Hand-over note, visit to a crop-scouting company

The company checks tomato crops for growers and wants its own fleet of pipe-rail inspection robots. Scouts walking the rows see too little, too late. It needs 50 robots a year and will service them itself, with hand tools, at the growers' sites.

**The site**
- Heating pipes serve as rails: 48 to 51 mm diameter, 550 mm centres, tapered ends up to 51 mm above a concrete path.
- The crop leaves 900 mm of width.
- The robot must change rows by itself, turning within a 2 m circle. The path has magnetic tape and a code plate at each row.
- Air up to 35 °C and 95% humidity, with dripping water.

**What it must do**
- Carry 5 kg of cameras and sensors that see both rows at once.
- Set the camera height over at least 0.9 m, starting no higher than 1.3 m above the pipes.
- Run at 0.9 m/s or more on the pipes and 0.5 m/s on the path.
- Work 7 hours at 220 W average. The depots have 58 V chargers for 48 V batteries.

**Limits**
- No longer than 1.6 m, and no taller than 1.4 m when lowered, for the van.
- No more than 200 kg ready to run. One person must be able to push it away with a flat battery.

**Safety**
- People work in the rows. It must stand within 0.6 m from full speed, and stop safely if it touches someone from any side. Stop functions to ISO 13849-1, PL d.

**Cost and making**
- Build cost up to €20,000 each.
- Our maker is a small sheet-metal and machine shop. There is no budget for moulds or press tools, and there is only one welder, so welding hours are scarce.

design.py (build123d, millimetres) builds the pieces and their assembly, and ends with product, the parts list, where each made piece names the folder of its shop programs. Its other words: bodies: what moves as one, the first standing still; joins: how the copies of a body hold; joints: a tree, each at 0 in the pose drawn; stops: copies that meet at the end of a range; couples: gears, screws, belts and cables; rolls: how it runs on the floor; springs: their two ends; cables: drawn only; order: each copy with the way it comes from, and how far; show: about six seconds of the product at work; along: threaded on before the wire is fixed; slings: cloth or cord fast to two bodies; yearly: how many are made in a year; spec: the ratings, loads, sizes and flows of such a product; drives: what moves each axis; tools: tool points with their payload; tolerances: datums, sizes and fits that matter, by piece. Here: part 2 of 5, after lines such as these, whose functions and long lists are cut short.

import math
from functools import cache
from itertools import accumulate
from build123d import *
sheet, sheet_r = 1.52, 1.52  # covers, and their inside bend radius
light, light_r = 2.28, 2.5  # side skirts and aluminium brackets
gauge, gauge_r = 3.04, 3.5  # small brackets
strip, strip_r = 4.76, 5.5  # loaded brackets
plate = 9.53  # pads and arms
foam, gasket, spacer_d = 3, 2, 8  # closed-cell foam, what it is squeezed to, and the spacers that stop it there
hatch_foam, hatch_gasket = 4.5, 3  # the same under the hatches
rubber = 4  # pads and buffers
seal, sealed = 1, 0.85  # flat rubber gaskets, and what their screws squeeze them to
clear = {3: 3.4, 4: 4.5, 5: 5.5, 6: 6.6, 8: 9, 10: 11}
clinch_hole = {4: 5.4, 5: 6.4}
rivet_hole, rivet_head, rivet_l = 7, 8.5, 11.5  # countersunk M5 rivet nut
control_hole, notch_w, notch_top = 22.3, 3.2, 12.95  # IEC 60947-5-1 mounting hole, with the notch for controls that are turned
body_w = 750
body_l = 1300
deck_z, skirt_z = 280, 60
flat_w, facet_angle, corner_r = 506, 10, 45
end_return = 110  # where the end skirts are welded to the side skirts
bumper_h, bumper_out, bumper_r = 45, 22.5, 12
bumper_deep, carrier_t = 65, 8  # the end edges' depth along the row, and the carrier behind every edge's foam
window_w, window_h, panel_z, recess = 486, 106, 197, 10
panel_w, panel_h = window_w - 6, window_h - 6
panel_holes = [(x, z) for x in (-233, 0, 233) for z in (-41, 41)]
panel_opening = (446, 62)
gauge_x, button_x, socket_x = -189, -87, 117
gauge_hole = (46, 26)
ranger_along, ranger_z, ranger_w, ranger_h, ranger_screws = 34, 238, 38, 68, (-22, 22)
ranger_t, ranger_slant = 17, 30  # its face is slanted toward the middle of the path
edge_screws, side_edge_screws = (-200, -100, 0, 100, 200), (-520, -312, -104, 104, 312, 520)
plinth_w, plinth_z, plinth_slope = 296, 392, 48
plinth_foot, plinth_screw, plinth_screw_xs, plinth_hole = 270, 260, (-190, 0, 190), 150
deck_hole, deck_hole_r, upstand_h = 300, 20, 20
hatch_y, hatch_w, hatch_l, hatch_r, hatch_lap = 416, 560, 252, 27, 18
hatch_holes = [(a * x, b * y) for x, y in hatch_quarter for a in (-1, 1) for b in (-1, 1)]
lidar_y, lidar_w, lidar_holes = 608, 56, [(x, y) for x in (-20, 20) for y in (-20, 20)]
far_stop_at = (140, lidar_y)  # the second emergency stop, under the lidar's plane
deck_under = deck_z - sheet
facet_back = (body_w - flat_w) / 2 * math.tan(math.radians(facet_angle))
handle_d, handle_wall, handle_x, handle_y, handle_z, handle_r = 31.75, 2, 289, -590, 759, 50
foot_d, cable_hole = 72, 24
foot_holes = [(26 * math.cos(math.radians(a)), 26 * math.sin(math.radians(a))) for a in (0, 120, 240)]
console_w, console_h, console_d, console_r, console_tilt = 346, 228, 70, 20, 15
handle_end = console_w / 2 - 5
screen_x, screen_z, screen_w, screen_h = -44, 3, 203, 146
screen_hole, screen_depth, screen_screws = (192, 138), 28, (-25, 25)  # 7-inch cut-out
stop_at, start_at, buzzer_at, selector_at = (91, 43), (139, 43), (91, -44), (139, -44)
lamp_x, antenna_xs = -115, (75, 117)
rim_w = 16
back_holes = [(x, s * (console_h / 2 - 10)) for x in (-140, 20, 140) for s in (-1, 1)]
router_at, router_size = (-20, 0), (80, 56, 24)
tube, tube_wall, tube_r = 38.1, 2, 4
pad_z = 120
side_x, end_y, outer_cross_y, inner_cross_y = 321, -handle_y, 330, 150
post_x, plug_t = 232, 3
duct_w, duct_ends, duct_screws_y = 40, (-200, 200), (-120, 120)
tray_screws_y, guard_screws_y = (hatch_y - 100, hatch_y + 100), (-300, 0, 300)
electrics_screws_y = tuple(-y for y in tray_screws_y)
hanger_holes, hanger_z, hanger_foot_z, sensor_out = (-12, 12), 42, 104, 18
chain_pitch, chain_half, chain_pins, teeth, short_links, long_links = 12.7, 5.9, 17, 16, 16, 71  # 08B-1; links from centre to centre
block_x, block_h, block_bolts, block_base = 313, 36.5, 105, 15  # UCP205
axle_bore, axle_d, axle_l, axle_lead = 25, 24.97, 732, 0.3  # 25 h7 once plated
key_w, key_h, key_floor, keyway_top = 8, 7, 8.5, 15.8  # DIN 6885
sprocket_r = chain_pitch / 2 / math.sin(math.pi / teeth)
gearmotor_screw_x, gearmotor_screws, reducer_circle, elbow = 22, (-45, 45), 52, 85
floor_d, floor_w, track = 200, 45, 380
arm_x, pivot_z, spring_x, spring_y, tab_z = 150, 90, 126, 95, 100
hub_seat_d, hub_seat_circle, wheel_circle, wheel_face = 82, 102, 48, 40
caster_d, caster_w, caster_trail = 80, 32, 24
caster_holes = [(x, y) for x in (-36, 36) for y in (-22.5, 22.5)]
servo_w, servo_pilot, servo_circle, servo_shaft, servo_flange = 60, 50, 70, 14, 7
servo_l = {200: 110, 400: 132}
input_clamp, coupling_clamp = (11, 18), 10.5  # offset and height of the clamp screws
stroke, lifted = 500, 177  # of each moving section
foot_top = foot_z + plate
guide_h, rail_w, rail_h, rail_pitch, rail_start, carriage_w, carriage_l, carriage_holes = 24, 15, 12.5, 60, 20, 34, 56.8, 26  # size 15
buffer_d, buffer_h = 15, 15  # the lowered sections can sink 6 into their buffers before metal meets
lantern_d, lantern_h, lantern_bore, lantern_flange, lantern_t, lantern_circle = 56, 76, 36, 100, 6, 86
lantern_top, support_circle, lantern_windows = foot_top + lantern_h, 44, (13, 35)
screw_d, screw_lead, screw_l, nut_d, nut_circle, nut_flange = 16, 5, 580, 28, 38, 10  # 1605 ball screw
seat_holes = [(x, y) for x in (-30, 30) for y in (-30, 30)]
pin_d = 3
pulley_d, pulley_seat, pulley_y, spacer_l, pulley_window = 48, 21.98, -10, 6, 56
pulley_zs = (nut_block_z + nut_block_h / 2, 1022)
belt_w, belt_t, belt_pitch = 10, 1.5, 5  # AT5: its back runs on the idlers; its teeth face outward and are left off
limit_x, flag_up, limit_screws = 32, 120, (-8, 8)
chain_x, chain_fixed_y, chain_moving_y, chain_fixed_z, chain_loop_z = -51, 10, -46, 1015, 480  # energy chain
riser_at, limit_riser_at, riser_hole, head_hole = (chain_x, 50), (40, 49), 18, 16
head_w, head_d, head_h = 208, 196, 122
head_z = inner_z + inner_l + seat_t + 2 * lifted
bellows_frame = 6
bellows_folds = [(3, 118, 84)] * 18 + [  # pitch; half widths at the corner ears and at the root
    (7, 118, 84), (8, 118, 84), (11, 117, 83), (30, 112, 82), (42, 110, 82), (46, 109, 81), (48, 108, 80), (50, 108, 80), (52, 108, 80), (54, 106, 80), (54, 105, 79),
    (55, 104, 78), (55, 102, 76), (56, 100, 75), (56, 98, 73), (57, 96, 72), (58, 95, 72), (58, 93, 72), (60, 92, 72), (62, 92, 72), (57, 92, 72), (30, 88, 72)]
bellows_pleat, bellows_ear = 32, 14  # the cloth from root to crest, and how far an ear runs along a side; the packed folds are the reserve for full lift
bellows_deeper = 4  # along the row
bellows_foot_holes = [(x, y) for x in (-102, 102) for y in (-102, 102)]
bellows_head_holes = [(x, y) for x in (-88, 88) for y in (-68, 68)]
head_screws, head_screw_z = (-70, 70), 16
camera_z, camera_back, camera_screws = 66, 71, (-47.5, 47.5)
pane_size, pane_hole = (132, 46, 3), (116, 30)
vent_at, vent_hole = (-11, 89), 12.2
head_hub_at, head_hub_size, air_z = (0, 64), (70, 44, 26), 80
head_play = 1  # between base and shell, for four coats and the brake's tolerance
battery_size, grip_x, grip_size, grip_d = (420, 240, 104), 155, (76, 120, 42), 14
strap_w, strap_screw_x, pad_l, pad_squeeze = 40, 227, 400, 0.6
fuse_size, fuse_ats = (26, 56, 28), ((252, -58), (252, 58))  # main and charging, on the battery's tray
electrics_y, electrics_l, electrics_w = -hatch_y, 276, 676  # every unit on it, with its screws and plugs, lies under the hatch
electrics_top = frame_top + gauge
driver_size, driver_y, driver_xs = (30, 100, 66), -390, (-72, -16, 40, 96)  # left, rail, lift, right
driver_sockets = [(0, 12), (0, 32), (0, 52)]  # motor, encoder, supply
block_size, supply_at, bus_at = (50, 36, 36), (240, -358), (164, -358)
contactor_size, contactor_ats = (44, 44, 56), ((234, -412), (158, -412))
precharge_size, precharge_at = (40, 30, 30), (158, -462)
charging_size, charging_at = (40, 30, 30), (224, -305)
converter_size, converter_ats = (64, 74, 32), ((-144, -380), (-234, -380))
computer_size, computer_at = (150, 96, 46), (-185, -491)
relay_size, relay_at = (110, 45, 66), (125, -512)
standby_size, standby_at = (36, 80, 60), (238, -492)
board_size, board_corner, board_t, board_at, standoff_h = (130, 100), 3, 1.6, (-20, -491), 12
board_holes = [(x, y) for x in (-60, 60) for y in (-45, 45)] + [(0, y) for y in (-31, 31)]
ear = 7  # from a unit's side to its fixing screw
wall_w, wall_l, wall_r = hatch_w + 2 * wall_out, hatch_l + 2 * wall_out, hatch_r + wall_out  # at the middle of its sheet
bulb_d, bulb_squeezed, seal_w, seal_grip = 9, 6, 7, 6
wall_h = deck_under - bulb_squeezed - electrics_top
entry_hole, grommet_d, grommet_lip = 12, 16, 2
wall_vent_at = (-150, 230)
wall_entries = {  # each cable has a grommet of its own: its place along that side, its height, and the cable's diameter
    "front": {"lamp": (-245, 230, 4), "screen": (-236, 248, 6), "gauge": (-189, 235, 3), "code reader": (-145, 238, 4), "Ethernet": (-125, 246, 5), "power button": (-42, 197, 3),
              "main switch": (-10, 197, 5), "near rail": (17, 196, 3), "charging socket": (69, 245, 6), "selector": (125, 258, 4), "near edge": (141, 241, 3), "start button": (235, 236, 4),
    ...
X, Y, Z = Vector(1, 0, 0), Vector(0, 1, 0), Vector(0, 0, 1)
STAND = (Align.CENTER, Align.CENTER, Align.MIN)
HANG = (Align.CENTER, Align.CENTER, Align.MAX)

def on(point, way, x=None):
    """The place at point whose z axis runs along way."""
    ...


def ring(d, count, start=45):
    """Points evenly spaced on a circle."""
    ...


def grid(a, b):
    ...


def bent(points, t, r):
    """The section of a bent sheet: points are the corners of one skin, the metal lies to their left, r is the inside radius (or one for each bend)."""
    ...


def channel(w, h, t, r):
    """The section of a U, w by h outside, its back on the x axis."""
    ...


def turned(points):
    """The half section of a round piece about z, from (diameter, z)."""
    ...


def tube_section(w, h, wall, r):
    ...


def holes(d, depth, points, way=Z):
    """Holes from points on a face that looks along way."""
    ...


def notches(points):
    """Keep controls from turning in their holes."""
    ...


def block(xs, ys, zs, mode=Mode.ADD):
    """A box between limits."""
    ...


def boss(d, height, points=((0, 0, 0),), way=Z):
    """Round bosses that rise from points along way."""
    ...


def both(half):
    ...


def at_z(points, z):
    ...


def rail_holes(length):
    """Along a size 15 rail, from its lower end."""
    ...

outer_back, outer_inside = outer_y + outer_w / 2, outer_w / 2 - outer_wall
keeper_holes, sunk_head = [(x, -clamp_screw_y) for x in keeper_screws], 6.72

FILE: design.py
# ---- Body shell ----
end_line = [(-body_w / 2, end_return), (-body_w / 2, facet_back), (-flat_w / 2, 0), (flat_w / 2, 0), (body_w / 2, facet_back), (body_w / 2, end_return)]
ranger_seats = [on((s * (flat_w / 2 + ranger_along * math.cos(math.radians(facet_angle))), ranger_along * math.sin(math.radians(facet_angle)), ranger_z - skirt_z),
                   (-Y).rotate(Axis.Z, s * facet_angle), (X * s).rotate(Axis.Z, s * facet_angle)) for s in (-1, 1)]
edge_cable_x, edge_cable_z, edge_hole = 230, bumper_h - 10, 10
side_l = body_l - 2 * end_return


def end_skirt():
    """The flat face with its swept facets and round corners, pierced for rangers and safety edge."""
    extrude(bent(end_line, sheet, [corner_r - sheet, sheet_r, sheet_r, corner_r - sheet]), amount=deck_under - skirt_z, dir=Z)
    with Locations(*ranger_seats):
        Cylinder(8, 2 * sheet, mode=Mode.SUBTRACT)
        with Locations(*[(0, u) for u in ranger_screws]):
            Cylinder(clear[3] / 2, 2 * sheet, mode=Mode.SUBTRACT)
    holes(clear[4], sheet, [(x, 0, bumper_h / 2) for x in edge_screws], -Y)
    holes(edge_hole, sheet, [(edge_cable_x, 0, edge_cable_z)], -Y)


def make_console_skirt():
    with BuildPart() as piece:
        end_skirt()
        with BuildSketch(Plane.XZ):
            with Locations((0, panel_z - skirt_z)):
                RectangleRounded(window_w, window_h, 2)
        extrude(amount=-sheet, mode=Mode.SUBTRACT)
    return piece.part


def make_far_skirt():
    with BuildPart() as piece:
        end_skirt()
    return piece.part


side_edge_holes, side_edge_cable = [(x, bumper_h / 2) for x in side_edge_screws], (side_edge_screws[-1], edge_cable_z)


def make_side_skirt():
    with BuildPart() as piece:
        with BuildSketch():
            Rectangle(side_l, deck_under - skirt_z, align=(Align.CENTER, Align.MIN))
        extrude(amount=light)
        holes(clear[4], light, at_z(side_edge_holes, light))
        holes(edge_hole, light, [(*side_edge_cable, light)])
    return piece.part


stools = [(x, y) for y in (handle_y, -handle_y) for x in both(handle_x)]
stool_screws = [(x + (u if x > 0 else -u), y + v) for x, y in stools for u, v in foot_holes]
plinth_screws = [p for u in plinth_screw_xs for v in both(plinth_screw) for p in ((u, v), (v, u))]


def make_deck():
    near = [(x, y - body_l / 2) for x, y in end_line[1:-1]]
    with BuildPart() as piece:
        with BuildSketch() as outline:
            Polygon(*near, *[(-x, -y) for x, y in near], align=None)
            fillet([v for v in outline.vertices() if abs(v.X) > body_w / 2 - 1], corner_r)
            RectangleRounded(deck_hole, deck_hole, deck_hole_r, mode=Mode.SUBTRACT)
            with GridLocations(0, 2 * hatch_y, 1, 2):  # hatches
                RectangleRounded(hatch_w, hatch_l, hatch_r, mode=Mode.SUBTRACT)
        extrude(amount=sheet)
        holes(cable_hole + 2, sheet, at_z(stools[:2] + [(0, lidar_y)], sheet))
        holes(clear[6] + 1, sheet, at_z(stool_screws, sheet))
        holes(clinch_hole[4], sheet, at_z(plinth_screws, sheet))
        holes(control_hole, sheet, [(*far_stop_at, sheet)])
        notches([far_stop_at])
        holes(clear[3], sheet, [(x, lidar_y + y, sheet) for x, y in lidar_holes])
    return piece.part


def make_deck_upstand():
    """Keeps water on the deck out of the mast's hole; one strip, with its seam in a side."""
    half = deck_hole / 2 + sheet
    with BuildPart() as piece:
        extrude(bent([(0.2, -half), (half, -half), (half, half), (-half, half), (-half, -half), (-0.2, -half)], sheet, deck_hole_r), amount=upstand_h, dir=Z)
    return piece.part


def hatch_outline(opening):
    with BuildSketch() as outline:
        RectangleRounded(hatch_w + 2 * hatch_lap, hatch_l + 2 * hatch_lap, hatch_r + hatch_lap)
        if opening:
            RectangleRounded(hatch_w, hatch_l, hatch_r, mode=Mode.SUBTRACT)
    return outline.sketch


def make_hatch():
    with BuildPart() as piece:
        extrude(hatch_outline(False), amount=gauge)
        holes(clear[4] + 0.5, gauge, at_z(hatch_holes, gauge))
    return piece.part


def make_hatch_kerb():
    """Stiffens the deck round a hatch, and lifts the gasket out of standing water. The deck closes its threads from below."""
    with BuildPart() as piece:
        extrude(hatch_outline(True), amount=strip)
        holes(4, strip, at_z(hatch_holes, strip))
    return piece.part


def make_hatch_gasket():
    with BuildPart() as piece:
        extrude(hatch_outline(True), amount=hatch_foam)
        holes(spacer_d, hatch_foam, at_z(hatch_holes, hatch_foam))
    return piece.part


def make_lidar_gasket():
    with BuildPart() as piece:
        with BuildSketch():
            RectangleRounded(lidar_w, lidar_w, 6)
        extrude(amount=seal)
        holes(cable_hole + 2, seal, [(0, 0, seal)])
        holes(clear[3], seal, at_z(lidar_holes, seal))
    return piece.part


def tray(w, d, h, t, r):
    """A box open toward +z, folded from one blank. The walls along x lap the corners."""
    bend = r + t
    extrude(Plane.XZ * channel(w, h, t, r), amount=d / 2 - bend, both=True)
    extrude(Plane.YZ * channel(d, h, t, r), amount=w / 2 - bend, both=True)
    for s in (-1, 1):
        block(both(w / 2), (s * d / 2, s * (d / 2 - t)), (bend + t, h))
        block((s * w / 2, s * (w / 2 - t)), both(d / 2 - t - 0.3), (bend + t, h))


recess_h = recess + gasket + sheet


def make_panel_recess():
    """Welded behind the console skirt's window."""
    with BuildPart() as piece:
        tray(window_w + 2 * sheet, window_h + 2 * sheet, recess_h, sheet, sheet_r)
        with BuildSketch():
            RectangleRounded(*panel_opening, 5)
        extrude(amount=sheet, mode=Mode.SUBTRACT)
        holes(clinch_hole[4], sheet, at_z(panel_holes, sheet))
    return piece.part


def make_panel_gasket():
    with BuildPart() as piece:
        with BuildSketch():
            RectangleRounded(panel_w, panel_h, 3)
            RectangleRounded(*panel_opening, 5, mode=Mode.SUBTRACT)
        extrude(amount=foam)
        holes(spacer_d, foam, at_z(panel_holes, foam))
    return piece.part


def make_service_panel():
    with BuildPart() as piece:
        with BuildSketch():
            RectangleRounded(panel_w, panel_h, 3)
            with Locations((gauge_x, 0)):
                Rectangle(*gauge_hole, mode=Mode.SUBTRACT)
        extrude(amount=sheet)
        holes(control_hole, sheet, [(x, 0, sheet) for x in (button_x, 0, socket_x)])
        notches([(0, 0)])
        holes(clear[4], sheet, at_z(panel_holes, sheet))
    return piece.part


plinth_h = plinth_z - deck_z - gasket
plinth_base = plinth_w / 2 + (plinth_h - sheet) / math.tan(math.radians(plinth_slope))


def make_plinth_gasket():
    with BuildPart() as piece:
        with BuildSketch() as outline:
            Rectangle(2 * plinth_foot, 2 * plinth_foot)
            chamfer(outline.vertices(), plinth_foot - plinth_base + 3)
            RectangleRounded(2 * plinth_base, 2 * plinth_base, 8, mode=Mode.SUBTRACT)
        extrude(amount=foam)
        holes(spacer_d, foam, at_z(plinth_screws, foam))
    return piece.part


def make_plinth():
    """A low pyramid: four sloping sides with feet, folded down from the top."""
    slope, h, top, base = math.radians(plinth_slope), plinth_h, plinth_w / 2, plinth_base
    flat = top - (sheet_r + sheet) * math.tan(slope / 2)
    fall = (h - sheet) / math.sin(slope)
    with BuildPart() as side:
        extrude(Plane.YZ * bent([(plinth_foot, sheet), (base, sheet), (top, h), (top - 10, h)], sheet, sheet_r), amount=base - 3, both=True)
        for s in (-1, 1):
            block((s * flat, s * base), (0, top + 2), (h - 4, h), Mode.SUBTRACT)
        with BuildSketch(Plane((0, top, h), x_dir=X, z_dir=(0, math.sin(slope), math.cos(slope)))):  # the hips, which are welded shut
            for s in (-1, 1):
                hip = [(s * flat, -2), (s * flat, 3), (s * (base - 3), fall - 2.5), (s * base, fall - 2.5), (s * base, -2)]
                Polygon(*hip[::-s], align=None)
        extrude(amount=-2 * sheet, mode=Mode.SUBTRACT)
        holes(clear[4] + 0.5, sheet, [(x, plinth_screw, sheet) for x in plinth_screw_xs])
    with BuildPart() as piece:
        with BuildSketch(Plane.XY.offset(h - sheet)):
            Rectangle(2 * flat, 2 * flat)
            RectangleRounded(plinth_hole, plinth_hole, 8, mode=Mode.SUBTRACT)
        extrude(amount=sheet)
        with PolarLocations(0, 4):
            add(side.part)
        holes(clear[4], sheet, at_z(bellows_foot_holes, h))
    return piece.part


# ---- Handle and console ----
handle_base = deck_z + 2  # inside its foot
handle_rise, handle_reach, handle_bore = handle_z - handle_base, handle_x - handle_end, handle_d - 2 * handle_wall


def make_handle():
    with BuildPart() as piece:
        with BuildLine() as path:
            FilletPolyline((0, 0, 0), (0, 0, handle_rise), (handle_reach, 0, handle_rise), radius=handle_r)
        with BuildSketch():
            Circle(handle_d / 2)
            Circle(handle_bore / 2, mode=Mode.SUBTRACT)
        sweep(path=path.line)
    return piece.part


def make_handle_foot():
    with BuildPart() as piece:
        with BuildSketch():
            Circle(foot_d / 2)
            Circle(handle_d / 2 + 0.15, mode=Mode.SUBTRACT)
        extrude(amount=strip)
        holes(clear[6], strip, at_z(foot_holes, strip))
    return piece.part


def make_foot_gasket():
    with BuildPart() as piece:
        with BuildSketch():
            Circle(foot_d / 2)
            Circle(cable_hole / 2 + 1, mode=Mode.SUBTRACT)
        extrude(amount=seal)
        holes(clear[6], seal, at_z(foot_holes, seal))
    return piece.part


def make_console_face():
    with BuildPart() as piece:
        with BuildSketch():
            RectangleRounded(console_w, console_h, console_r)
            with Locations((screen_x, screen_z)):
                Rectangle(*screen_hole, mode=Mode.SUBTRACT)
        extrude(amount=sheet)
        holes(control_hole, sheet, at_z([stop_at, start_at, buzzer_at, selector_at], sheet))
        notches([stop_at, selector_at])
    return piece.part


def make_console_wall():
    """One strip wrapped round four corners, with its seam underneath."""
    w, h = console_w / 2, console_h / 2
    with BuildPart() as piece:
        extrude(bent([(0.2, -h), (w, -h), (w, h), (-w, h), (-w, -h), (-0.2, -h)], sheet, console_r - sheet), amount=console_d / 2 - sheet, both=True)
        holes(handle_d + 0.3, console_w, [(w, 0, 0)], X)
        holes(control_hole, sheet, [(lamp_x, h, 0)], Y)
        holes(8.2, sheet, [(x, h, 0) for x in antenna_xs], Y)
    return piece.part


def rim_outline():
    inset = sheet + 0.2
    with BuildSketch() as outline:
        RectangleRounded(console_w - 2 * inset, console_h - 2 * inset, console_r - inset)
        RectangleRounded(console_w - 2 * inset - 2 * rim_w, console_h - 2 * inset - 2 * rim_w, 8, mode=Mode.SUBTRACT)
    return outline.sketch


def make_console_rim():
    with BuildPart() as piece:
        extrude(rim_outline(), amount=strip)
        holes(4, strip, at_z(back_holes, strip))
    return piece.part


def make_console_gasket():
    """Squeezed against the rim until the back seats on the wall's edge."""
    with BuildPart() as piece:
        extrude(rim_outline(), amount=foam)
        holes(clear[4], foam, at_z(back_holes, foam))
    return piece.part


def ears(at, size):
    """The two fixing screws of a unit, one at each side."""
    return [(at[0] + x, at[1]) for x in both(size[0] / 2 + ear)]


def make_console_back():
    with BuildPart() as piece:
        with BuildSketch():
            RectangleRounded(console_w, console_h, console_r)
        extrude(amount=sheet)
        holes(clear[4], sheet, at_z(back_holes, sheet))
        holes(4, sheet, at_z(ears(router_at, router_size), sheet))
    return piece.part


screen_clamp_y = screen_hole[1] / 2 - 12


def make_screen_clamp():
    """Screwed to the screen's back, it bears on the console face and squeezes the screen's gasket."""
    rise = screen_depth - gasket - sheet
    with BuildPart() as piece:
        extrude(Plane.YZ * bent([(-10, 0), (14, 0), (14, -rise), (28, -rise)], sheet, sheet_r), amount=36, both=True)
        holes(clear[4], sheet, [(x, 0, sheet) for x in screen_screws])
    return piece.part


# ---- Head ----
def make_head_shell():
    """z = 0 is the roof, and the walls point to +z."""
    with BuildPart() as piece:
        tray(head_w, head_d, head_h, sheet, sheet_r)
        with BuildSketch(Plane.YZ):  # a window to each row of plants
            with Locations((0, head_h - camera_z)):
                RectangleRounded(*pane_hole, 8)
        extrude(amount=head_w / 2, both=True, mode=Mode.SUBTRACT)
        holes(control_hole, sheet, [(0, head_d / 2, head_h - air_z)], Y)  # for the air sensor
        holes(clear[4], head_w, [(head_w / 2, y, head_h - head_screw_z) for y in head_screws], X)
        holes(vent_hole, sheet, [(-vent_at[0], -head_d / 2, head_h - vent_at[1])], -Y)
    return piece.part


head_base_w, head_base_d = head_w - 2 * sheet - head_play, head_d - 2 * sheet - head_play
chain_head_screw = (chain_x, chain_moving_y - 14)


def make_head_base():
    with BuildPart() as piece:
        extrude(Plane.XZ * channel(head_base_w, head_screw_z + 10, light, light_r), amount=head_base_d / 2, both=True)
        holes(clinch_hole[4], head_base_w, [(head_base_w / 2, y, head_screw_z) for y in head_screws], X)
        holes(clear[6], light, at_z(seat_holes, light))
        holes(clear[4], light, at_z(bellows_head_holes + [chain_head_screw], light))
        holes(head_hole, light, [(chain_x, chain_moving_y, light)])
        holes(clinch_hole[4], light, at_z(ears(head_hub_at, head_hub_size), light))
    return piece.part


def make_camera_bracket():
    """x = 0 is the camera's back."""
    with BuildPart() as piece:
        extrude(Plane.XZ * bent([(-light, camera_z - light + 12), (-light, 0), (26, 0)], light, light_r), amount=77, both=True)
        holes(clear[4], light, [(x - camera_back, y, light) for x, y in bellows_head_holes if x > 0])
        holes(clear[4], light, [(0, y, camera_z - light) for y in camera_screws], X)
        holes(16, light, [(0, 0, camera_z - light)], X)
    return piece.part


# ---- Battery and electrics ----
fuse_holes = [p for at in fuse_ats for p in ears(at, fuse_size)]


def make_battery_tray():
    with BuildPart() as piece:
        extrude(Plane.YZ * channel(battery_size[1] + 2 * (sheet + sheet_r), 26, sheet, sheet_r), amount=electrics_w / 2, both=True)
        holes(clear[5] + 1, sheet, [(x, y - hatch_y, sheet) for x in both(side_x) for y in tray_screws_y])
        holes(clinch_hole[5], sheet, [(x, 0, sheet) for x in both(strap_screw_x)])
        holes(clinch_hole[4], sheet, at_z(fuse_holes, sheet))
    return piece.part


def make_battery_strap():
    half, h, end = battery_size[0] / 2 + sheet_r, battery_size[2] + rubber - pad_squeeze, strap_screw_x + 9
    with BuildPart() as piece:
        extrude(Plane.XZ * bent([(-end, 0), (-half, 0), (-half, h), (half, h), (half, 0), (end, 0)], sheet, sheet_r), amount=strap_w / 2, both=True)
        holes(clear[5] + 1, sheet, [(x, 0, sheet) for x in both(strap_screw_x)])
    return piece.part


def make_battery_pad():
    """Squeezed between the strap and the battery."""
    with BuildPart() as piece:
        with BuildSketch():
            RectangleRounded(pad_l, strap_w - 4, 3)
        extrude(amount=rubber)
    return piece.part


driver_ears = [(x, y) for x in both(driver_size[0] / 2 + ear) for y in both(35)]
driver_screws = [(x + u, driver_y + v) for x in driver_xs for u, v in driver_ears]
unit_screws = [p for at, size in [(supply_at, block_size), (bus_at, block_size), (precharge_at, precharge_size), (charging_at, charging_size), (computer_at, computer_size), (relay_at, relay_size), (standby_at, standby_size)]
               + [(at, contactor_size) for at in contactor_ats] + [(at, converter_size) for at in converter_ats] for p in ears(at, size)]
standoffs = [(board_at[0] + x, board_at[1] + y) for x, y in board_holes]


def make_electrical_plate():
    """Also the heat sink of drivers, converters and computer."""
    with BuildPart() as piece:
        with BuildSketch():
            RectangleRounded(electrics_w, electrics_l, 8)
        extrude(amount=gauge)
        holes(clear[5] + 1, gauge, [(x, y - electrics_y, gauge) for x in both(side_x) for y in electrics_screws_y])
        holes(clinch_hole[4], gauge, [(x, y - electrics_y, gauge) for x, y in driver_screws + unit_screws])
        holes(4.2, gauge, [(x, y - electrics_y, gauge) for x, y in standoffs])
    return piece.part


wall_ways = {"front": -Y, "rear": Y, "left": -X, "right": X}


def in_wall(side, along, z):
    """A place in the middle of the wall's sheet that faces outward."""
    way = wall_ways[side]
    return on((along, electrics_y + way.Y * wall_l / 2, z) if way.Y else (way.X * wall_w / 2, along, z), way)


entry = {name: in_wall(side, along, z) for side, named in wall_entries.items() for name, (along, z, _) in named.items()}
wall_seat, wall_vent = Pos(0, electrics_y, electrics_top), in_wall("rear", *wall_vent_at)


def make_electrics_wall():
    """Makes a closed box of the electrical plate, the deck and the hatch; one strip, with its seam at the rear."""
    w, d = (wall_w + sheet) / 2, (wall_l + sheet) / 2
    with BuildPart() as piece:
        extrude(bent([(-0.2, d), (-w, d), (-w, -d), (w, -d), (w, d), (0.2, d)], sheet, wall_r - sheet / 2), amount=wall_h, dir=Z)
        for size, places in ((entry_hole, entry.values()), (vent_hole, [wall_vent])):
            with Locations(*[wall_seat.inverse() * place for place in places]):
                Cylinder(size / 2, 2 * sheet, mode=Mode.SUBTRACT)
    return piece.part


def make_controller_board():
    with BuildPart() as piece:
        with BuildSketch():
            RectangleRounded(*board_size, board_corner)
        extrude(amount=board_t)
        holes(3.2, board_t, at_z(board_holes, board_t))
    return piece.part


# ---- Standard parts ----
def socket(af, top, depth):
    with BuildSketch(Plane.XY.offset(top)) as hexagon:
        RegularPolygon(af / 2, 6, major_radius=False)
    extrude(hexagon.sketch, amount=-depth, mode=Mode.SUBTRACT)


def shank(d, length):
    lead = min(0.12 * d, 0.6)
    return [(d, 0), (d, lead - length), (d - 2 * lead, -length), (0, -length)]


@cache
def make_cap_screw(d, length):
    head, key = {3: (5.5, 2.5), 4: (7, 3), 5: (8.5, 4), 6: (10, 5), 8: (13, 6), 10: (16, 8)}[d]
    with BuildPart() as piece:
        revolve(turned([(0, d), (head - 0.2 * d, d), (head, 0.9 * d), (head, 0)] + shank(d, length)))
        socket(key, d, 0.55 * d)
    return piece.part


@cache
def make_button_screw(d, length):
    head, key = {3: (5.7, 2), 4: (7.6, 2.5), 5: (9.5, 3), 6: (10.5, 4), 8: (14, 5)}[d]
    h = 0.55 * d
    with BuildPart() as piece:
        revolve(turned([(0, h), (0.46 * head, h), (0.9 * head, 0.4 * h), (head, 0.15 * h), (head, 0)] + shank(d, length)))
        socket(key, h, 0.6 * h)
    return piece.part


@cache
def make_sunk_screw(d, length):
    cone = (sunk_head - d) / 2
    with BuildPart() as piece:
        revolve(turned([(0, 0), (sunk_head, 0), (d, -cone)] + shank(d, length)[1:]))
        socket(2, 0, 1.3)
    return piece.part


@cache
def make_pin(length):
    with BuildPart() as piece:
        boss(pin_d, length)
    return piece.part


@cache
def make_set_screw(d, length):
    with BuildPart() as piece:
        revolve(turned([(0, 0)] + shank(d, length)))
        socket(d / 2, 0, 0.39 * length)
    return piece.part


@cache
def make_nut(d, af, h, collar=0):
    with BuildPart() as piece:
        with BuildSketch():
            RegularPolygon(af / 2, 6, major_radius=False)
        extrude(amount=h)
        if collar:
            with Locations((0, 0, h)):
                Cone(0.47 * af, 0.4 * af, collar, align=STAND)
        holes(d, h + collar, [(0, 0, h + collar)])
    return piece.part


@cache
def make_ring(bore, d, h):
    """A washer, a standoff or a bearing ring."""
    with BuildPart() as piece:
        revolve(turned([(bore, 0), (d, 0), (d, h), (bore, h)]))
    return piece.part


@cache
def make_clinch_nut(d):
    with BuildPart() as piece:
        body = {4: 7.9, 5: 8.7}[d]
        revolve(turned([(d, 2), (body, 2), (body, 0), (clinch_hole[d], 0), (clinch_hole[d], -0.9), (d, -0.9)]))
    return piece.part


@cache
def make_insert():
    with BuildPart() as piece:
        revolve(turned([(3, -4), (4, -4), (4, 0), (3, 0)]))
    return piece.part


@cache
def make_rivet_nut():
    """As set, with its bulge behind the tube's wall."""
    with BuildPart() as piece:
        revolve(turned([(5, 0), (rivet_head, 0), (rivet_hole, (rivet_hole - rivet_head) / 2), (rivet_hole, -tube_wall), (9, -tube_wall), (9, -tube_wall - 1.2), (rivet_hole, -tube_wall - 1.6), (rivet_hole, -rivet_l), (5, -rivet_l)]))
    return piece.part


@cache
def make_tube_plug():
    inside = tube - 2 * tube_wall
    with BuildPart() as piece:
        with BuildSketch():
            RectangleRounded(tube, tube, tube_r)
        extrude(amount=plug_t)
        fillet(piece.edges().group_by(Axis.Z)[-1], 1.5)
        extrude(tube_section(inside, inside, 1.5, tube_r - tube_wall), amount=-12)
    return piece.part


@cache
def make_key(length):
    with BuildPart() as piece:
        with BuildSketch():
            SlotOverall(length, key_w)
        extrude(amount=key_h)
    return piece.part


@cache
def make_cable_bush(hole, wall):
    """Lines a hole in a plate against chafing."""
    with BuildPart() as piece:
        revolve(turned([(hole - 2.4, 1.2), (hole + 3, 1.2), (hole + 3, 0), (hole - 0.1, 0), (hole - 0.1, -wall), (hole - 2.4, -wall)]))
    return piece.part


@cache
def make_grommet(d):
    """Snaps into the wall from outside and grips its cable; z = 0 is the middle of the sheet."""
    face, end = sheet / 2, sheet / 2 + grommet_lip
    with BuildPart() as piece:
        revolve(turned([(d, end), (grommet_d - 2, end), (grommet_d, face), (entry_hole, face), (entry_hole, -face), (entry_hole + 1.4, -face), (entry_hole - 1, -end), (d, -end)]))
    return piece.part


def make_wall_seal():
    """Pushed onto the wall's edge, which lies at z = 0."""
    def band(w):
        return tube_section(wall_w + w, wall_l + w, w, wall_r + w / 2)
    with BuildPart() as piece:
        extrude(Pos(0, 0, -seal_grip) * band(seal_w), amount=seal_grip + bulb_squeezed + 1)
        fillet(piece.edges().group_by(Axis.Z)[-1], 2)
        extrude(band(sheet - 0.2), amount=-seal_grip, mode=Mode.SUBTRACT)
    return piece.part


@cache
def make_stud(d, length):
    with BuildPart() as piece:
        revolve(turned([(0, 0)] + [(u, -z) for u, z in shank(d, length)]))
    return piece.part


duct_wall = 1.5


@cache
def make_cable_duct():
    """Slotted, with fingers that turn in over the cables."""
    near, far = duct_ends
    with BuildPart() as piece:
        block(both(duct_w / 2), duct_ends, (0, duct_w))
        block(both(duct_w / 2 - duct_wall), duct_ends, (duct_wall, duct_w - duct_wall), Mode.SUBTRACT)
        block(both(6), duct_ends, (duct_wall, duct_w), Mode.SUBTRACT)
        with Locations(*[(0, y, 10) for y in range(near + 20, far, 20)]):
            Box(duct_w, 6, duct_w, align=STAND, mode=Mode.SUBTRACT)
        holes(clear[5], duct_wall, [(0, y, duct_wall) for y in duct_screws_y])
    return piece.part


buffer_stud = 6


@cache
def make_buffer():
    with BuildPart() as piece:
        revolve(turned([(0, buffer_h), (buffer_d - 2, buffer_h), (buffer_d, buffer_h - 1), (buffer_d, 0)] + shank(4, buffer_stud)))
    return piece.part


# ---- Bought drives ----
def servo_plugs(watts):
    """Power with brake, and encoder: x and z of each socket on the +y side."""
    return (-14, 38 - servo_l[watts]), (14, 14 - servo_l[watts])


@cache
def make_servo(watts):
    """z = 0 is the flange's face."""
    with BuildPart() as piece:
        with BuildSketch() as outline:
            RectangleRounded(servo_w, servo_w, 3)
        extrude(amount=-servo_l[watts])
        with BuildSketch(Plane.XY.offset(-servo_flange)):
            with GridLocations(servo_w, servo_w, 2, 2):
                RectangleRounded(21, 21, 4)
        extrude(amount=-servo_l[watts], mode=Mode.SUBTRACT)
        boss(servo_pilot - 0.03, 3)
        holes(clear[5], servo_flange, at_z(ring(servo_circle, 4), 0))
        for x, z in servo_plugs(watts):
            block((x - 5, x + 5), (servo_w / 2, servo_w / 2 + 12), (z - 9, z + 9))
        holes(servo_shaft + 0.1, 68, [(0, 0, 3)])
        holes(33, watts / 10 + 2, [(0, 0, -14)])
    return piece.part


@cache
def make_servo_rotor(watts):
    with BuildPart() as piece:
        boss(servo_shaft, 94, [(0, 0, -64)])
        boss(32, watts / 10 + 1.6, [(0, 0, -14.2)], -Z)
    return piece.part


def clamp_slit(d, x, z, zs):
    """A slit toward +x, and the seat of the screw that draws it shut from +y."""
    block((0, 20), both(0.6), zs, Mode.SUBTRACT)
    holes(d, 20, [(x, 0, z)], Y)
    holes(clear[d], 20, [(x, 20, z)], Y)
    holes(clear[d] + 2.8, 20, [(x, 20 + clamp_seat, z)], Y)


clamp_seat = 2.5


@cache
def make_reducer_input(reach):
    """The clamp hub on the motor's shaft, and the sun's shaft; in the motor's frame."""
    with BuildPart() as piece:
        revolve(turned([(servo_shaft, 6), (32, 6), (32, 31), (10, 31), (10, reach), (0, reach), (0, 30.5), (servo_shaft, 30.5)]))
        clamp_slit(4, *input_clamp, (6, 27))
    return piece.part


def motor_seat(place, reach):
    """What a reducer has for its motor: pilot, four threads and room for the input."""
    with Locations(place):
        Cylinder(servo_pilot / 2, 3.5, align=STAND, mode=Mode.SUBTRACT)
        Cylinder(servo_shaft / 2 + 1, 6, align=STAND, mode=Mode.SUBTRACT)
        Cylinder(10.1 / 2, reach + 1, align=STAND, mode=Mode.SUBTRACT)
        with Locations((0, 0, 5.8)):
            Cylinder(32.2 / 2, 25.4, align=STAND, mode=Mode.SUBTRACT)
        holes(7.6, 60, [(input_clamp[0], 60, input_clamp[1])], Y)  # for the clamp screw's key
        with Locations(*ring(servo_circle, 4)):
            Cylinder(5 / 2, 11, align=STAND, mode=Mode.SUBTRACT)


hub_back = 46  # the wheel reducer is 86 from its motor's face to its wheel's
rail_motor_seat, hub_motor_seat = on((0, 62, -elbow), -Y, Z), Pos(0, 0, -hub_back)
rail_input, input_reach = 54, hub_back + 26


def make_rail_reducer():
    """Right-angle planetary; z = 0 is the output face."""
    with BuildPart() as piece:
        boss(60, elbow - 30, way=-Z)
        boss(40, 3)
        block(both(30), (-30, 62), (-elbow - 30, -elbow + 30))
        holes(servo_shaft + 0.1, elbow + 11, [(0, 0, 3)])
        holes(40.4, 20.4, [(0, 0, -19.8)])
        holes(5, 10, at_z(ring(reducer_circle, 4), 0))
        motor_seat(rail_motor_seat, rail_input)
    return piece.part


def make_rail_output():
    with BuildPart() as piece:
        boss(servo_shaft, elbow + 48, [(0, 0, 41)], -Z)
        boss(40, 20, [(0, 0, -20)], -Z)
        block((-9, 0), both(2.5), (18, 39))  # 5 x 5 key
    return piece.part


@cache
def make_hub_reducer():
    """A planetary wheel drive; z = 0 is the face on the swing arm."""
    with BuildPart() as piece:
        revolve(turned([(0, -12), (hub_seat_d - 1.5, -12), (hub_seat_d - 0.04, -11.3), (hub_seat_d - 0.04, 0), (116, 0), (116, 12), (92, 12), (92, 34), (64.1, 34), (64.1, 30.2), (78.2, 30.2), (78.2, 21.8), (0, 21.8)]))
        boss(70, hub_back - 13, way=-Z)
        with BuildSketch(Plane.XY.offset(-hub_back)):
            RectangleRounded(servo_w, servo_w, 4)
        extrude(amount=13)
        holes(6, 12, at_z(ring(hub_seat_circle, 6, 0), 12))
        motor_seat(hub_motor_seat, input_reach)
    return piece.part


@cache
def make_hub_output():
    with BuildPart() as piece:
        revolve(turned([(0, 22), (78, 22), (78, 30), (64, 30), (64, wheel_face), (29.97, wheel_face), (29.97, wheel_face + 4), (0, wheel_face + 4)]))
        holes(6, 12, at_z(ring(wheel_circle, 6, 0), wheel_face))
        holes(10.4, 4.5, [(0, 0, 22)], -Z)
    return piece.part


wheel_in = track / 2 - floor_w / 2 - arm_x - plate
wheel_rim, wheel_disc = 170, 7


@cache
def make_floor_wheel():
    with BuildPart() as piece:
        out = wheel_in + floor_w
        revolve(turned([(30, wheel_face), (wheel_rim - 14, wheel_face), (wheel_rim - 10, wheel_in), (wheel_rim, wheel_in), (wheel_rim, out), (wheel_rim - 10, out), (wheel_rim - 14, wheel_face + wheel_disc), (30, wheel_face + wheel_disc)]))
        holes(clear[6], wheel_disc, at_z(ring(wheel_circle, 6, 0), wheel_face + wheel_disc))
    return piece.part


@cache
def make_floor_tyre():
    with BuildPart() as piece:
        revolve(turned([(wheel_rim, wheel_in), (floor_d, wheel_in), (floor_d, wheel_in + floor_w), (wheel_rim, wheel_in + floor_w)]))
        fillet([e for e in piece.edges().filter_by(GeomType.CIRCLE) if e.radius > wheel_rim / 2 + 1], 5)
    return piece.part


sprocket_w, sprocket_l, roller_d = 7.2, 28, 8.5


@cache
def make_sprocket(bore, key, key_top):
    """z = 0 is the chain's plane; the keyway points to +x."""
    with BuildPart() as piece:
        with BuildSketch():
            Circle(sprocket_r + 2.6)
            with PolarLocations(sprocket_r, teeth):
                Circle(roller_d / 2 + 0.15, mode=Mode.SUBTRACT)
                Polygon((-1.5, -4), (4, -5.9), (4, 5.9), (-1.5, 4), align=None, mode=Mode.SUBTRACT)
        extrude(amount=sprocket_w / 2, both=True)
        boss(50, sprocket_l - sprocket_w / 2)
        holes(bore, sprocket_l, [(0, 0, sprocket_l - sprocket_w / 2)])
        block((0, key_top), both(key / 2), both(sprocket_l), Mode.SUBTRACT)
        holes(6, 25, [(25, 0, 12)], X)
    return piece.part


def make_chain(centres):
    """An 08B roller chain round two sprockets on the x axis, as wide as its pins are long."""
    links, pins = round(centres / chain_pitch), []
    for x, start, way in ((centres, -90, 1), (0, 90, -1)):
        pins += [(Vector(x + u, v), Vector(u, v).normalized()) for u, v in ring(2 * sprocket_r, teeth, start)[:teeth // 2 + 1]]
        pins += [(Vector(x - way * k * centres / links, way * sprocket_r), Y * way) for k in range(1, links)]
    outer, inner = (Wire.make_polygon([p for (a, n), (b, m) in zip(pins, pins[1:] + pins[:1]) for p in (a + n * s * chain_half, (a + b) / 2 + (n + m) * s * 2.1)]) for s in (1, -1))
    with BuildPart() as piece:
        for s in (-1, 1):
            extrude(Pos(0, 0, s * 3.9) * Face(outer, [inner]), amount=chain_pins / 2 - 3.9, dir=Z * s)
        with Locations(*[pin for pin, _ in pins]):
            Cylinder(roller_d / 2, 7.8)
    return piece.part


@cache
def make_pillow_block():
    """z is the shaft's axis; the foot lies toward +x."""
    with BuildPart() as piece:
        with BuildSketch():
            Circle(34.5)
            Polygon((0, -34.5), (block_h - block_base, -38), (block_h - block_base, 38), (0, 34.5), align=None)
        extrude(amount=12, both=True)
        block((block_h - block_base, block_h), both(70), both(19))
        holes(34.1, 40, [(0, 0, 20)])
        holes(42.2, 10.2, [(0, 0, 5.1)])
        with BuildSketch(Plane.YZ.offset(block_h)):  # the slots set the axles parallel, and tension the long chain
            with GridLocations(block_bolts, 0, 2, 1):
                SlotOverall(19, 13)
        extrude(amount=-block_base, mode=Mode.SUBTRACT)
    return piece.part


insert_set_z = -16.5


@cache
def make_pillow_insert():
    with BuildPart() as piece:
        revolve(turned([(axle_bore, -20.5), (34, -20.5), (34, -5), (42, -5), (42, 5), (34, 5), (34, 14), (axle_bore, 14)]))
        holes(6, 17, [(-17, 0, insert_set_z)], -X)
    return piece.part


caster_axle = (0, caster_trail, caster_d / 2 - pad_z)


@cache
def make_caster_plate():
    with BuildPart() as piece:
        with BuildSketch():
            RectangleRounded(92, 64, 8)
        extrude(amount=-4)
        revolve(turned([(0, -4), (56, -4), (56, -14), (16, -14), (16, -24.2), (26, -24.2), (26, -28), (0, -28)]))
        holes(clear[8], 4, at_z(caster_holes, 0))
    return piece.part


@cache
def make_caster_fork():
    with BuildPart() as piece:
        boss(56, 10, [(0, 0, -14.1)], -Z)
        for s in (-1, 1):
            with BuildSketch(Plane.YZ.offset(s * (caster_w / 2 + 1))):
                Polygon((-18, -24), (caster_trail - 10, caster_axle[2] - 5), (caster_trail + 11, caster_axle[2]), (18, -24), align=None)
                with Locations(caster_axle[1:]):
                    Circle(11.5)
            extrude(amount=s * 4)
        boss(10, caster_w + 16, [(-caster_w / 2 - 8, *caster_axle[1:])], X)
        holes(16.1, 11, [(0, 0, -14)])
    return piece.part


@cache
def make_caster_wheel():
    with BuildPart() as piece:
        half = caster_w / 2
        revolve(turned([(10.1, -half - 0.8), (24, -half - 0.8), (28, 4 - half), (56, 4 - half), (60, -half), (caster_d - 8, -half), (caster_d, 4 - half), (caster_d, half - 4), (caster_d - 8, half),
                        (60, half), (56, half - 4), (28, half - 4), (24, half + 0.8), (10.1, half + 0.8)]))
    return piece.part

# ---- Bought parts of the mast ----
support_t = 10
coupling_z = lantern_top + support_t - 83
coupling_zs = [foot_top + z - coupling_z for z in lantern_windows]


def make_coupling():
    with BuildPart() as piece:
        revolve(turned([(servo_shaft, 0), (30, 0), (30, 14), (28, 14), (28, 26), (30, 26), (30, 40), (10, 40), (10, 23), (0, 23), (0, 18), (servo_shaft, 18)]))
        for z, zs in zip(coupling_zs, ((0, 14), (26, 40))):
            clamp_slit(3, coupling_clamp, z, zs)
    return piece.part


def make_screw_support():
    with BuildPart() as piece:
        revolve(turned([(22, -17), (lantern_bore - 1, -17), (lantern_bore - 0.03, -16.5), (lantern_bore - 0.03, 0), (54, 0), (54, support_t), (22, support_t), (22, 4.1), (28.1, 4.1), (28.1, -12.1), (22, -12.1)]))
        holes(clear[4], support_t, at_z(ring(support_circle, 4), support_t))
        holes(8, 4.5, at_z(ring(support_circle, 4), support_t))
    return piece.part


def make_support_rings():
    """The paired inner rings with their spacers and lock nut."""
    with BuildPart() as piece:
        revolve(turned([(12, support_t), (21.8, support_t), (21.8, 4), (28, 4), (28, -12), (21.8, -12), (21.8, -18), (26, -18), (26, -30), (12, -30)]))
    return piece.part


def make_ball_screw():
    with BuildPart() as piece:
        revolve(turned([(0, screw_l), (screw_d - 2, screw_l), (screw_d, screw_l - 1), (screw_d, 0), (12, 0), (12, -42), (10, -42), (10, -58), (0, -58)]))
    return piece.part


nipple_at = (-20, 0, -nut_flange / 2)


def make_ball_nut():
    with BuildPart() as piece:
        with BuildSketch():
            Circle(24)
            Rectangle(40, 48, mode=Mode.INTERSECT)
        extrude(amount=-nut_flange)
        boss(nut_d - 0.04, 47)
        holes(screw_d + 0.1, 60, [(0, 0, 47)])
        holes(clear[5], nut_flange, at_z(ring(nut_circle, 4) + ring(nut_circle, 2, 90), 0))
        holes(6, 7, [nipple_at], -X)
    return piece.part


def make_grease_nipple():
    with BuildPart() as piece:
        with BuildSketch():
            RegularPolygon(7 / 2, 6, major_radius=False)
        extrude(amount=3)
        revolve(turned([(0, 0)] + shank(6, 5)))
        with Locations((0, 0, 3)):
            Cone(0.8, 2.8, 1.5, align=HANG, mode=Mode.SUBTRACT)
    return piece.part


def rail_section(play=0.0):
    w, waist = rail_w / 2 + play, rail_w / 2 - 2 + play
    side = [(w, 0), (w, 4.5 + play), (waist, 6), (waist, 8), (w, 9.5 - play), (w, rail_h + play)]
    return Face(Wire.make_polygon(side + [(-x, y) for x, y in side[::-1]]))


rail_screw_y = 7.2


def make_rail(length):
    with BuildPart() as piece:
        extrude(rail_section(), amount=length, dir=Z)
        holes(clear[4], rail_h, [(0, rail_h, z) for z in rail_holes(length)], Y)
        holes(7.5, rail_h - rail_screw_y, [(0, rail_h, z) for z in rail_holes(length)], Y)
    return piece.part


@cache
def make_carriage():
    with BuildPart() as piece:
        block(both(carriage_w / 2), (4.5, guide_h), both(20))
        block(both(16.5), (4.5, guide_h - 0.5), both(carriage_l / 2))
        extrude(rail_section(0.04), amount=carriage_l, both=True, mode=Mode.SUBTRACT)
        holes(4, 6.5, [(x, guide_h, z) for x, z in grid(carriage_holes, carriage_holes)], Y)
    return piece.part


def make_lift_belt():
    span = pulley_zs[1] - pulley_zs[0]
    with BuildPart() as piece:
        with BuildSketch():
            with Locations((span / 2, 0)):
                SlotCenterToCenter(span, pulley_d + 2 * belt_t)
                SlotCenterToCenter(span, pulley_d, mode=Mode.SUBTRACT)
        extrude(amount=belt_w / 2, both=True)
    return piece.part


@cache
def make_limit_switch():
    with BuildPart() as piece:
        block(both(9), (-18, 0), both(18))
        holes(3, 8, [(0, 0, z) for z in limit_screws], Y)
    return piece.part


chain_r, chain_loop = (chain_fixed_y - chain_moving_y) / 2, chain_loop_z + lifted
chain_w, chain_h = 16, 12


def make_energy_chain():
    """Hangs in a loop from the outer section to the head; x = 0 is its middle plane."""
    def loop(h):
        near, far, low = chain_moving_y - h / 2, chain_fixed_y + h / 2, chain_loop - chain_r - h / 2
        return Plane.YZ * bent([(near, head_z - 2), (near, low), (far, low), (far, chain_fixed_z)], h, chain_r - h / 2 - 0.01)
    with BuildPart() as piece:
        extrude(loop(chain_h), amount=chain_w / 2, both=True)
        extrude(loop(chain_h - 3), amount=chain_w / 2 - 1.5, both=True, mode=Mode.SUBTRACT)
        with BuildSketch(Plane.XZ):  # between the links' cross bars
            with Locations(*[(0, z) for z in range(round(chain_loop) + 15, round(head_z) - 20, 30)]):
                Rectangle(chain_w - 3, 18)
        extrude(amount=60, both=True, mode=Mode.SUBTRACT)
        block((-outer_inside - chain_x, chain_w / 2), (chain_fixed_y + chain_h / 2, chain_fixed_y + 15), (chain_fixed_z - 26, chain_fixed_z))
        holes(4, 10, [(-outer_inside - chain_x, chain_fixed_y + 10, chain_fixed_z - u) for u in (6, 20)], -X)
    return piece.part


def make_chain_end():
    """The energy chain's moving end link, under the head."""
    with BuildPart() as piece:
        block(both(chain_w / 2 + 2), (chain_head_screw[1] - 5, chain_moving_y + chain_h / 2 + 2), (-14, 0))
        block(both(chain_w / 2), (chain_moving_y - chain_h / 2, chain_moving_y + chain_h / 2), (-14, 0), Mode.SUBTRACT)
        holes(4, 10, [(0, chain_head_screw[1], 0)])
    return piece.part


# ---- Bought parts on the outside ----
def make_bellows():
    """Pleats of coated cloth between two end frames. They hang, so that they lie closed at the foot and open toward the head."""
    starts = list(accumulate((fold[0] for fold in bellows_folds), initial=bellows_frame))
    edges = [edge for z, (step, crest, root) in zip(starts, bellows_folds) for edge in ((z, root + 2, root), (z + step / 2, crest, min(crest - 2, root + math.sqrt(bellows_pleat ** 2 - (step / 2) ** 2))))]
    edges.append((starts[-1], *edges[-2][1:]))
    with BuildPart() as piece:
        for wall, mode in ((0, Mode.ADD), (2, Mode.SUBTRACT)):
            for z, corner, side in edges:
                quarter = [(side - wall, side - bellows_ear), (corner - wall, corner - wall), (side - bellows_ear, side - wall)]
                with BuildSketch(Plane.XY.offset(z)):
                    Polygon(*[(a * x, b * (y + bellows_deeper)) for a, b in ((1, 1), (-1, 1), (-1, -1), (1, -1)) for x, y in quarter[::a * b]], align=None)
            loft(ruled=True, mode=mode)
    return piece.part


def make_bellows_frame(outside, opening, screws):
    with BuildPart() as piece:
        with BuildSketch():
            RectangleRounded(*outside, 4)
            Rectangle(*opening, mode=Mode.SUBTRACT)
        extrude(amount=bellows_frame)
        holes(4, bellows_frame, at_z(screws, bellows_frame))
    return piece.part


@cache
def make_safety_edge():
    """Contact foam on a carrier that follows the end skirt; it is deep along the row, and as thin as the side edges at its ends."""
    half = body_w / 2 + bumper_out
    corner = (half - flat_w / 2) * math.tan(math.radians(facet_angle)) - bumper_deep
    nose = [(-half, end_return), (-half, corner), (-flat_w / 2, -bumper_deep), (flat_w / 2, -bumper_deep), (half, corner), (half, end_return)]
    with BuildPart() as piece:
        for line, r, mode in ((nose, corner_r + bumper_out, Mode.ADD), (end_line, corner_r, Mode.SUBTRACT)):
            with BuildSketch() as outline:
                Polygon(*line, align=None)
                fillet([v for v in outline.vertices() if v.Y < end_return - 1 and (mode == Mode.ADD or abs(v.X) > flat_w / 2 + 1)], r)
            extrude(amount=bumper_h, mode=mode)
        fillet(piece.faces().sort_by(Axis.Y)[0].edges().filter_by(Axis.X), bumper_r)
        holes(4, carrier_t, [(x, 0, bumper_h / 2) for x in edge_screws], Y)
    return piece.part


@cache
def make_side_edge():
    """Lies on the side skirt, in whose frame it is drawn."""
    with BuildPart() as piece:
        block(both(side_l / 2), (0, bumper_h), (-bumper_out, 0))
        fillet(piece.edges().filter_by(Axis.X).group_by(Axis.Z)[0], bumper_r)
        holes(4, carrier_t, at_z(side_edge_holes, 0))
    return piece.part


@cache
def make_ranger():
    """Its x axis points outboard."""
    face = Plane((0, 0, ranger_t), x_dir=X.rotate(Axis.Y, -ranger_slant), z_dir=Z.rotate(Axis.Y, -ranger_slant))
    with BuildPart() as piece:
        with BuildSketch():
            SlotOverall(ranger_h, ranger_w, rotation=90)
        extrude(amount=2 * ranger_t)
        split(bisect_by=face, keep=Keep.BOTTOM)
        fillet(piece.faces().filter_by(face)[0].edges(), 3)
        for y in both(12):
            boss(21, 1.5, [face.from_local_coords((0, y, 0))], face.z_dir)
            holes(11, 4, [face.from_local_coords((0, y, 1.5))], face.z_dir)
        boss(14, 8, way=-Z)
        holes(3, 6, [(0, y, 0) for y in ranger_screws], -Z)
    return piece.part


neck_l, control_l = 14, 40
control_stem = [(22, 0), (22, -neck_l), (20, -neck_l), (20, -control_l), (0, -control_l)]


def lug():
    block(both(notch_w / 2 - 0.1), (0, notch_top - 0.2), (-sheet, 0))


@cache
def make_control(d, h, bore=0, depth=0, turned_by_hand=False):
    """The body of a 22 mm control: its bezel on z = 0, its threaded neck and its contacts behind."""
    with BuildPart() as piece:
        revolve(turned([(0, h), (d - 3, h), (d, h - 1.5), (d, 0)] + control_stem))
        if bore:
            holes(bore, depth, [(0, 0, h)])
        if turned_by_hand:
            lug()
    return piece.part


def make_button_cap(d, start, top):
    with BuildPart() as piece:
        boss(d, top - start, [(0, 0, start)])
        fillet(piece.edges().group_by(Axis.Z)[-1], 1)
    return piece.part


def make_mushroom():
    with BuildPart() as piece:
        revolve(turned([(0, 6), (18, 6), (18, 22), (38, 23), (38, 30), (33, 33), (20, 35), (0, 35.5)]))
    return piece.part


def make_knob(d, start, top, tip, shaft=0):
    with BuildPart() as piece:
        boss(d, top - start, [(0, 0, start)])
        with BuildSketch(Plane.XY.offset(top)):
            Polygon((-4, -d / 2), (4, -d / 2), (1.5, tip), (-1.5, tip), align=None)
        extrude(amount=12)
        if shaft:
            holes(shaft, 6.5, [(0, 0, start)], -Z)
            holes(3, d / 2, [(0, -d / 2, (start + top) / 2)], -Y)
    return piece.part


def make_main_switch():
    with BuildPart() as piece:
        block(both(20), both(20), (-48, -sheet))
        boss(22, 5 + sheet, [(0, 0, -sheet)])
        boss(6, 6, [(0, 0, 5)])
        lug()
    return piece.part


def make_switch_plate():
    with BuildPart() as piece:
        with BuildSketch():
            RectangleRounded(36, 36, 10)
            Circle(11, mode=Mode.SUBTRACT)
        extrude(amount=5)
    return piece.part


def make_gauge():
    w, h = gauge_hole
    with BuildPart() as piece:
        with BuildSketch():
            RectangleRounded(w + 6, h + 4, 2)
        extrude(amount=3)
        block(both(17), both(8), (2.5, 3), Mode.SUBTRACT)
        block(both(w / 2 - 0.1), both(h / 2 - 0.1), (-control_l, 0))
        with BuildSketch(Plane.XZ):  # spring catches
            Polygon((-w / 2 - 0.5, -sheet), (-w / 2 + 0.1, -10), (w / 2 - 0.1, -10), (w / 2 + 0.5, -sheet), align=None)
        extrude(amount=5, both=True)
    return piece.part


screen_glass = (156, 88)


def make_screen():
    with BuildPart() as piece:
        with BuildSketch():
            RectangleRounded(screen_w, screen_h, 3)
        extrude(amount=6)
        chamfer(piece.edges().group_by(Axis.Z)[-1], 1.5)
        block(both(92), both(48), (4, 6), Mode.SUBTRACT)
        block(both(screen_hole[0] / 2 - 0.3), both(screen_hole[1] / 2 - 0.3), (-screen_depth, 0))
        block((-76, -60), both(12), (-screen_depth - 10, -screen_depth))  # socket
        holes(4, 8, [(x, y, -screen_depth) for x in screen_screws for y in both(screen_clamp_y)], -Z)
    return piece.part


def make_screen_gasket():
    with BuildPart() as piece:
        with BuildSketch():
            RectangleRounded(screen_w, screen_h, 3)
            Rectangle(*screen_hole, mode=Mode.SUBTRACT)
        extrude(amount=-foam)
    return piece.part


def make_screen_mask():
    with BuildPart() as piece:
        with BuildSketch(Plane.XY.offset(4)):
            Rectangle(184, 96)
            Rectangle(*screen_glass, mode=Mode.SUBTRACT)
        extrude(amount=1)
    return piece.part


def make_pane(w, h, t):
    with BuildPart() as piece:
        Box(w, h, t, align=STAND)
    return piece.part


def make_lamp_dome():
    with BuildPart() as piece:
        boss(42, 26, [(0, 0, 40)])
        fillet(piece.edges().group_by(Axis.Z)[-1], 18)
    return piece.part


@cache
def make_antenna():
    with BuildPart() as piece:
        revolve(turned([(0, 108), (4.5, 108), (6.5, 106), (8, 30), (7, 28), (10, 26), (10, 3), (13, 3), (13, 0)] + shank(8, 10)))
    return piece.part


def make_vent():
    with BuildPart() as piece:
        revolve(turned([(0, 8), (14, 8), (18, 6), (18, 0), (12, 0), (12, -8), (0, -8)]))
    return piece.part


def make_lidar():
    with BuildPart() as piece:
        with BuildSketch():
            RectangleRounded(lidar_w, lidar_w, 6)
        extrude(amount=34)
        revolve(turned([(0, 34), (52, 34), (46, 62), (42, 66), (0, 66)]))
        holes(3, 8, at_z(lidar_holes, 0), -Z)
    return piece.part


def make_hung_sensor(w, h, depth):
    """The code reader or the guide sensor; z = 0 is its back, and it looks toward -y."""
    with BuildPart() as piece:
        with BuildSketch():
            with Locations((0, h / 2 - 12)):
                RectangleRounded(w, h, 3)
        extrude(amount=depth)
        holes(4, 10, [(x, 0, 0) for x in hanger_holes], -Z)
    return piece.part


sensor_face, sensor_thread, sensor_top = -14, 26, 40  # the face is 39 above a pipe that lies on the headland, 56 above the rail and 90 above the floor


@cache
def make_rail_sensor():
    with BuildPart() as piece:
        revolve(turned([(0, sensor_face), (12, sensor_face), (12, sensor_thread), (9, sensor_thread + 2), (9, sensor_top), (0, sensor_top)]))
    return piece.part


def make_air_sensor():
    """A probe in a louvred radiation shield, through which a fan draws the air; it stands off the head's wall on a 29 mm neck."""
    with BuildPart() as piece:
        revolve(turned([(0, 44), (29, 44), (29, 0)] + control_stem))
        with Locations(on((0, 0, 56), Y)):
            Cylinder(19, 58)
            with Locations(*[(0, 0, z) for z in range(-28, 29, 14)]):
                Cone(32, 23, 8)
    return piece.part


@cache
def make_camera():
    with BuildPart() as piece:
        with BuildSketch():
            SlotOverall(124, 29)
        extrude(amount=26)
        holes(11, 2, [(x, 0, 26) for x in (-47.5, -12, 12, 47.5)])
        holes(4, 6, [(x, 0, 0) for x in camera_screws], -Z)
    return piece.part


# ---- Bought electrics ----
plug_h, ear_t = 5, 3
block_ways = [(u, v) for v in (-9, 9) for u in (-18, -6, 6, 18)]
fuse_ways = [(0, 20), (0, -20)]
contactor_ways = [(12, -8), (-12, -8), (0, 14)]  # in, out, and coil with mirror contact
precharge_ways = [(12, 6), (-12, 6), (0, -8)]
charging_ways = [(-12, -7), (12, -7), (0, -7)]  # from the socket, to the battery, and the socket's plug contact
converter_ways = [(0, 28), (-18, -28), (0, -28), (18, -28)]
computer_ways = [(u, 34) for u in range(-60, 61, 20)] + [(60, -30)]
relay_ways = [(u, v) for v in (-12, 12) for u in range(-40, 41, 16)] + [(u, 0) for u in (-32, 0, 32)]
standby_ways = [(0, v) for v in (-30, -10, 10, 30)]  # loop through the console, loop through the far stop, charger, and out to the brakes
driver_ways = [(u, v) for v in (28, 0, -28) for u in (-8, 8)]  # in and out: bus, stop circuit, brake release
hub_ways = [(u, 0) for u in (-26, -13, 0, 13, 26)]
battery_ways = [(-38, 70), (-100, 70), (38, 70)]  # plus, minus, charging


def unit_box(size, ways, screws):
    """A case on a foot plate, with keyed sockets on top."""
    w, d, h = size
    block(both(w / 2), both(d / 2), (0, h))
    block(both(w / 2 + ear + 5), (min(y for _, y in screws) - 8, max(y for _, y in screws) + 8), (0, ear_t))
    holes(clear[4], ear_t, at_z(screws, ear_t))
    for x, y in ways:
        block((x - 4.5, x + 4.5), (y - 4.5, y + 4.5), (h, h + plug_h))


def make_unit(size, ways=(), fins=0):
    with BuildPart() as piece:
        unit_box(size, ways, ears((0, 0), size))
        if fins:
            with Locations((0, 0, size[2])):
                with GridLocations(7, 0, fins, 1):
                    Box(3.5, 36, 12, mode=Mode.SUBTRACT)
    return piece.part


@cache
def make_driver():
    with BuildPart() as piece:
        unit_box(driver_size, driver_ways, driver_ears)
        for x, z in driver_sockets:
            block((x - 6, x + 6), (driver_size[1] / 2, driver_size[1] / 2 + 8), (z - 8, z + 8))
    return piece.part


def make_battery():
    w, d, h = battery_size
    with BuildPart() as piece:
        with BuildSketch():
            RectangleRounded(w, d, 8)
        extrude(amount=h)
        with BuildSketch(Plane.XY.offset(h)):  # a sunk handle at each end
            with GridLocations(2 * grip_x, 0, 2, 1):
                RectangleRounded(*grip_size[:2], 10)
        extrude(amount=-grip_size[2], mode=Mode.SUBTRACT)
        boss(grip_d, grip_size[1], [(x, -grip_size[1] / 2, h - grip_d / 2 - 1) for x in both(grip_x)], Y)
        for y, z in battery_ways:  # touch-proof sockets
            boss(18, 12, [(w / 2, y, z)], X)
    return piece.part


# ---- Where the copies lie; pairs run left, right and console end, far end ----
sides = (-1, 1)
FLIP, TURN = Rot(180, 0, 0), Rot(0, 0, 180)
ends = [Location(), TURN]
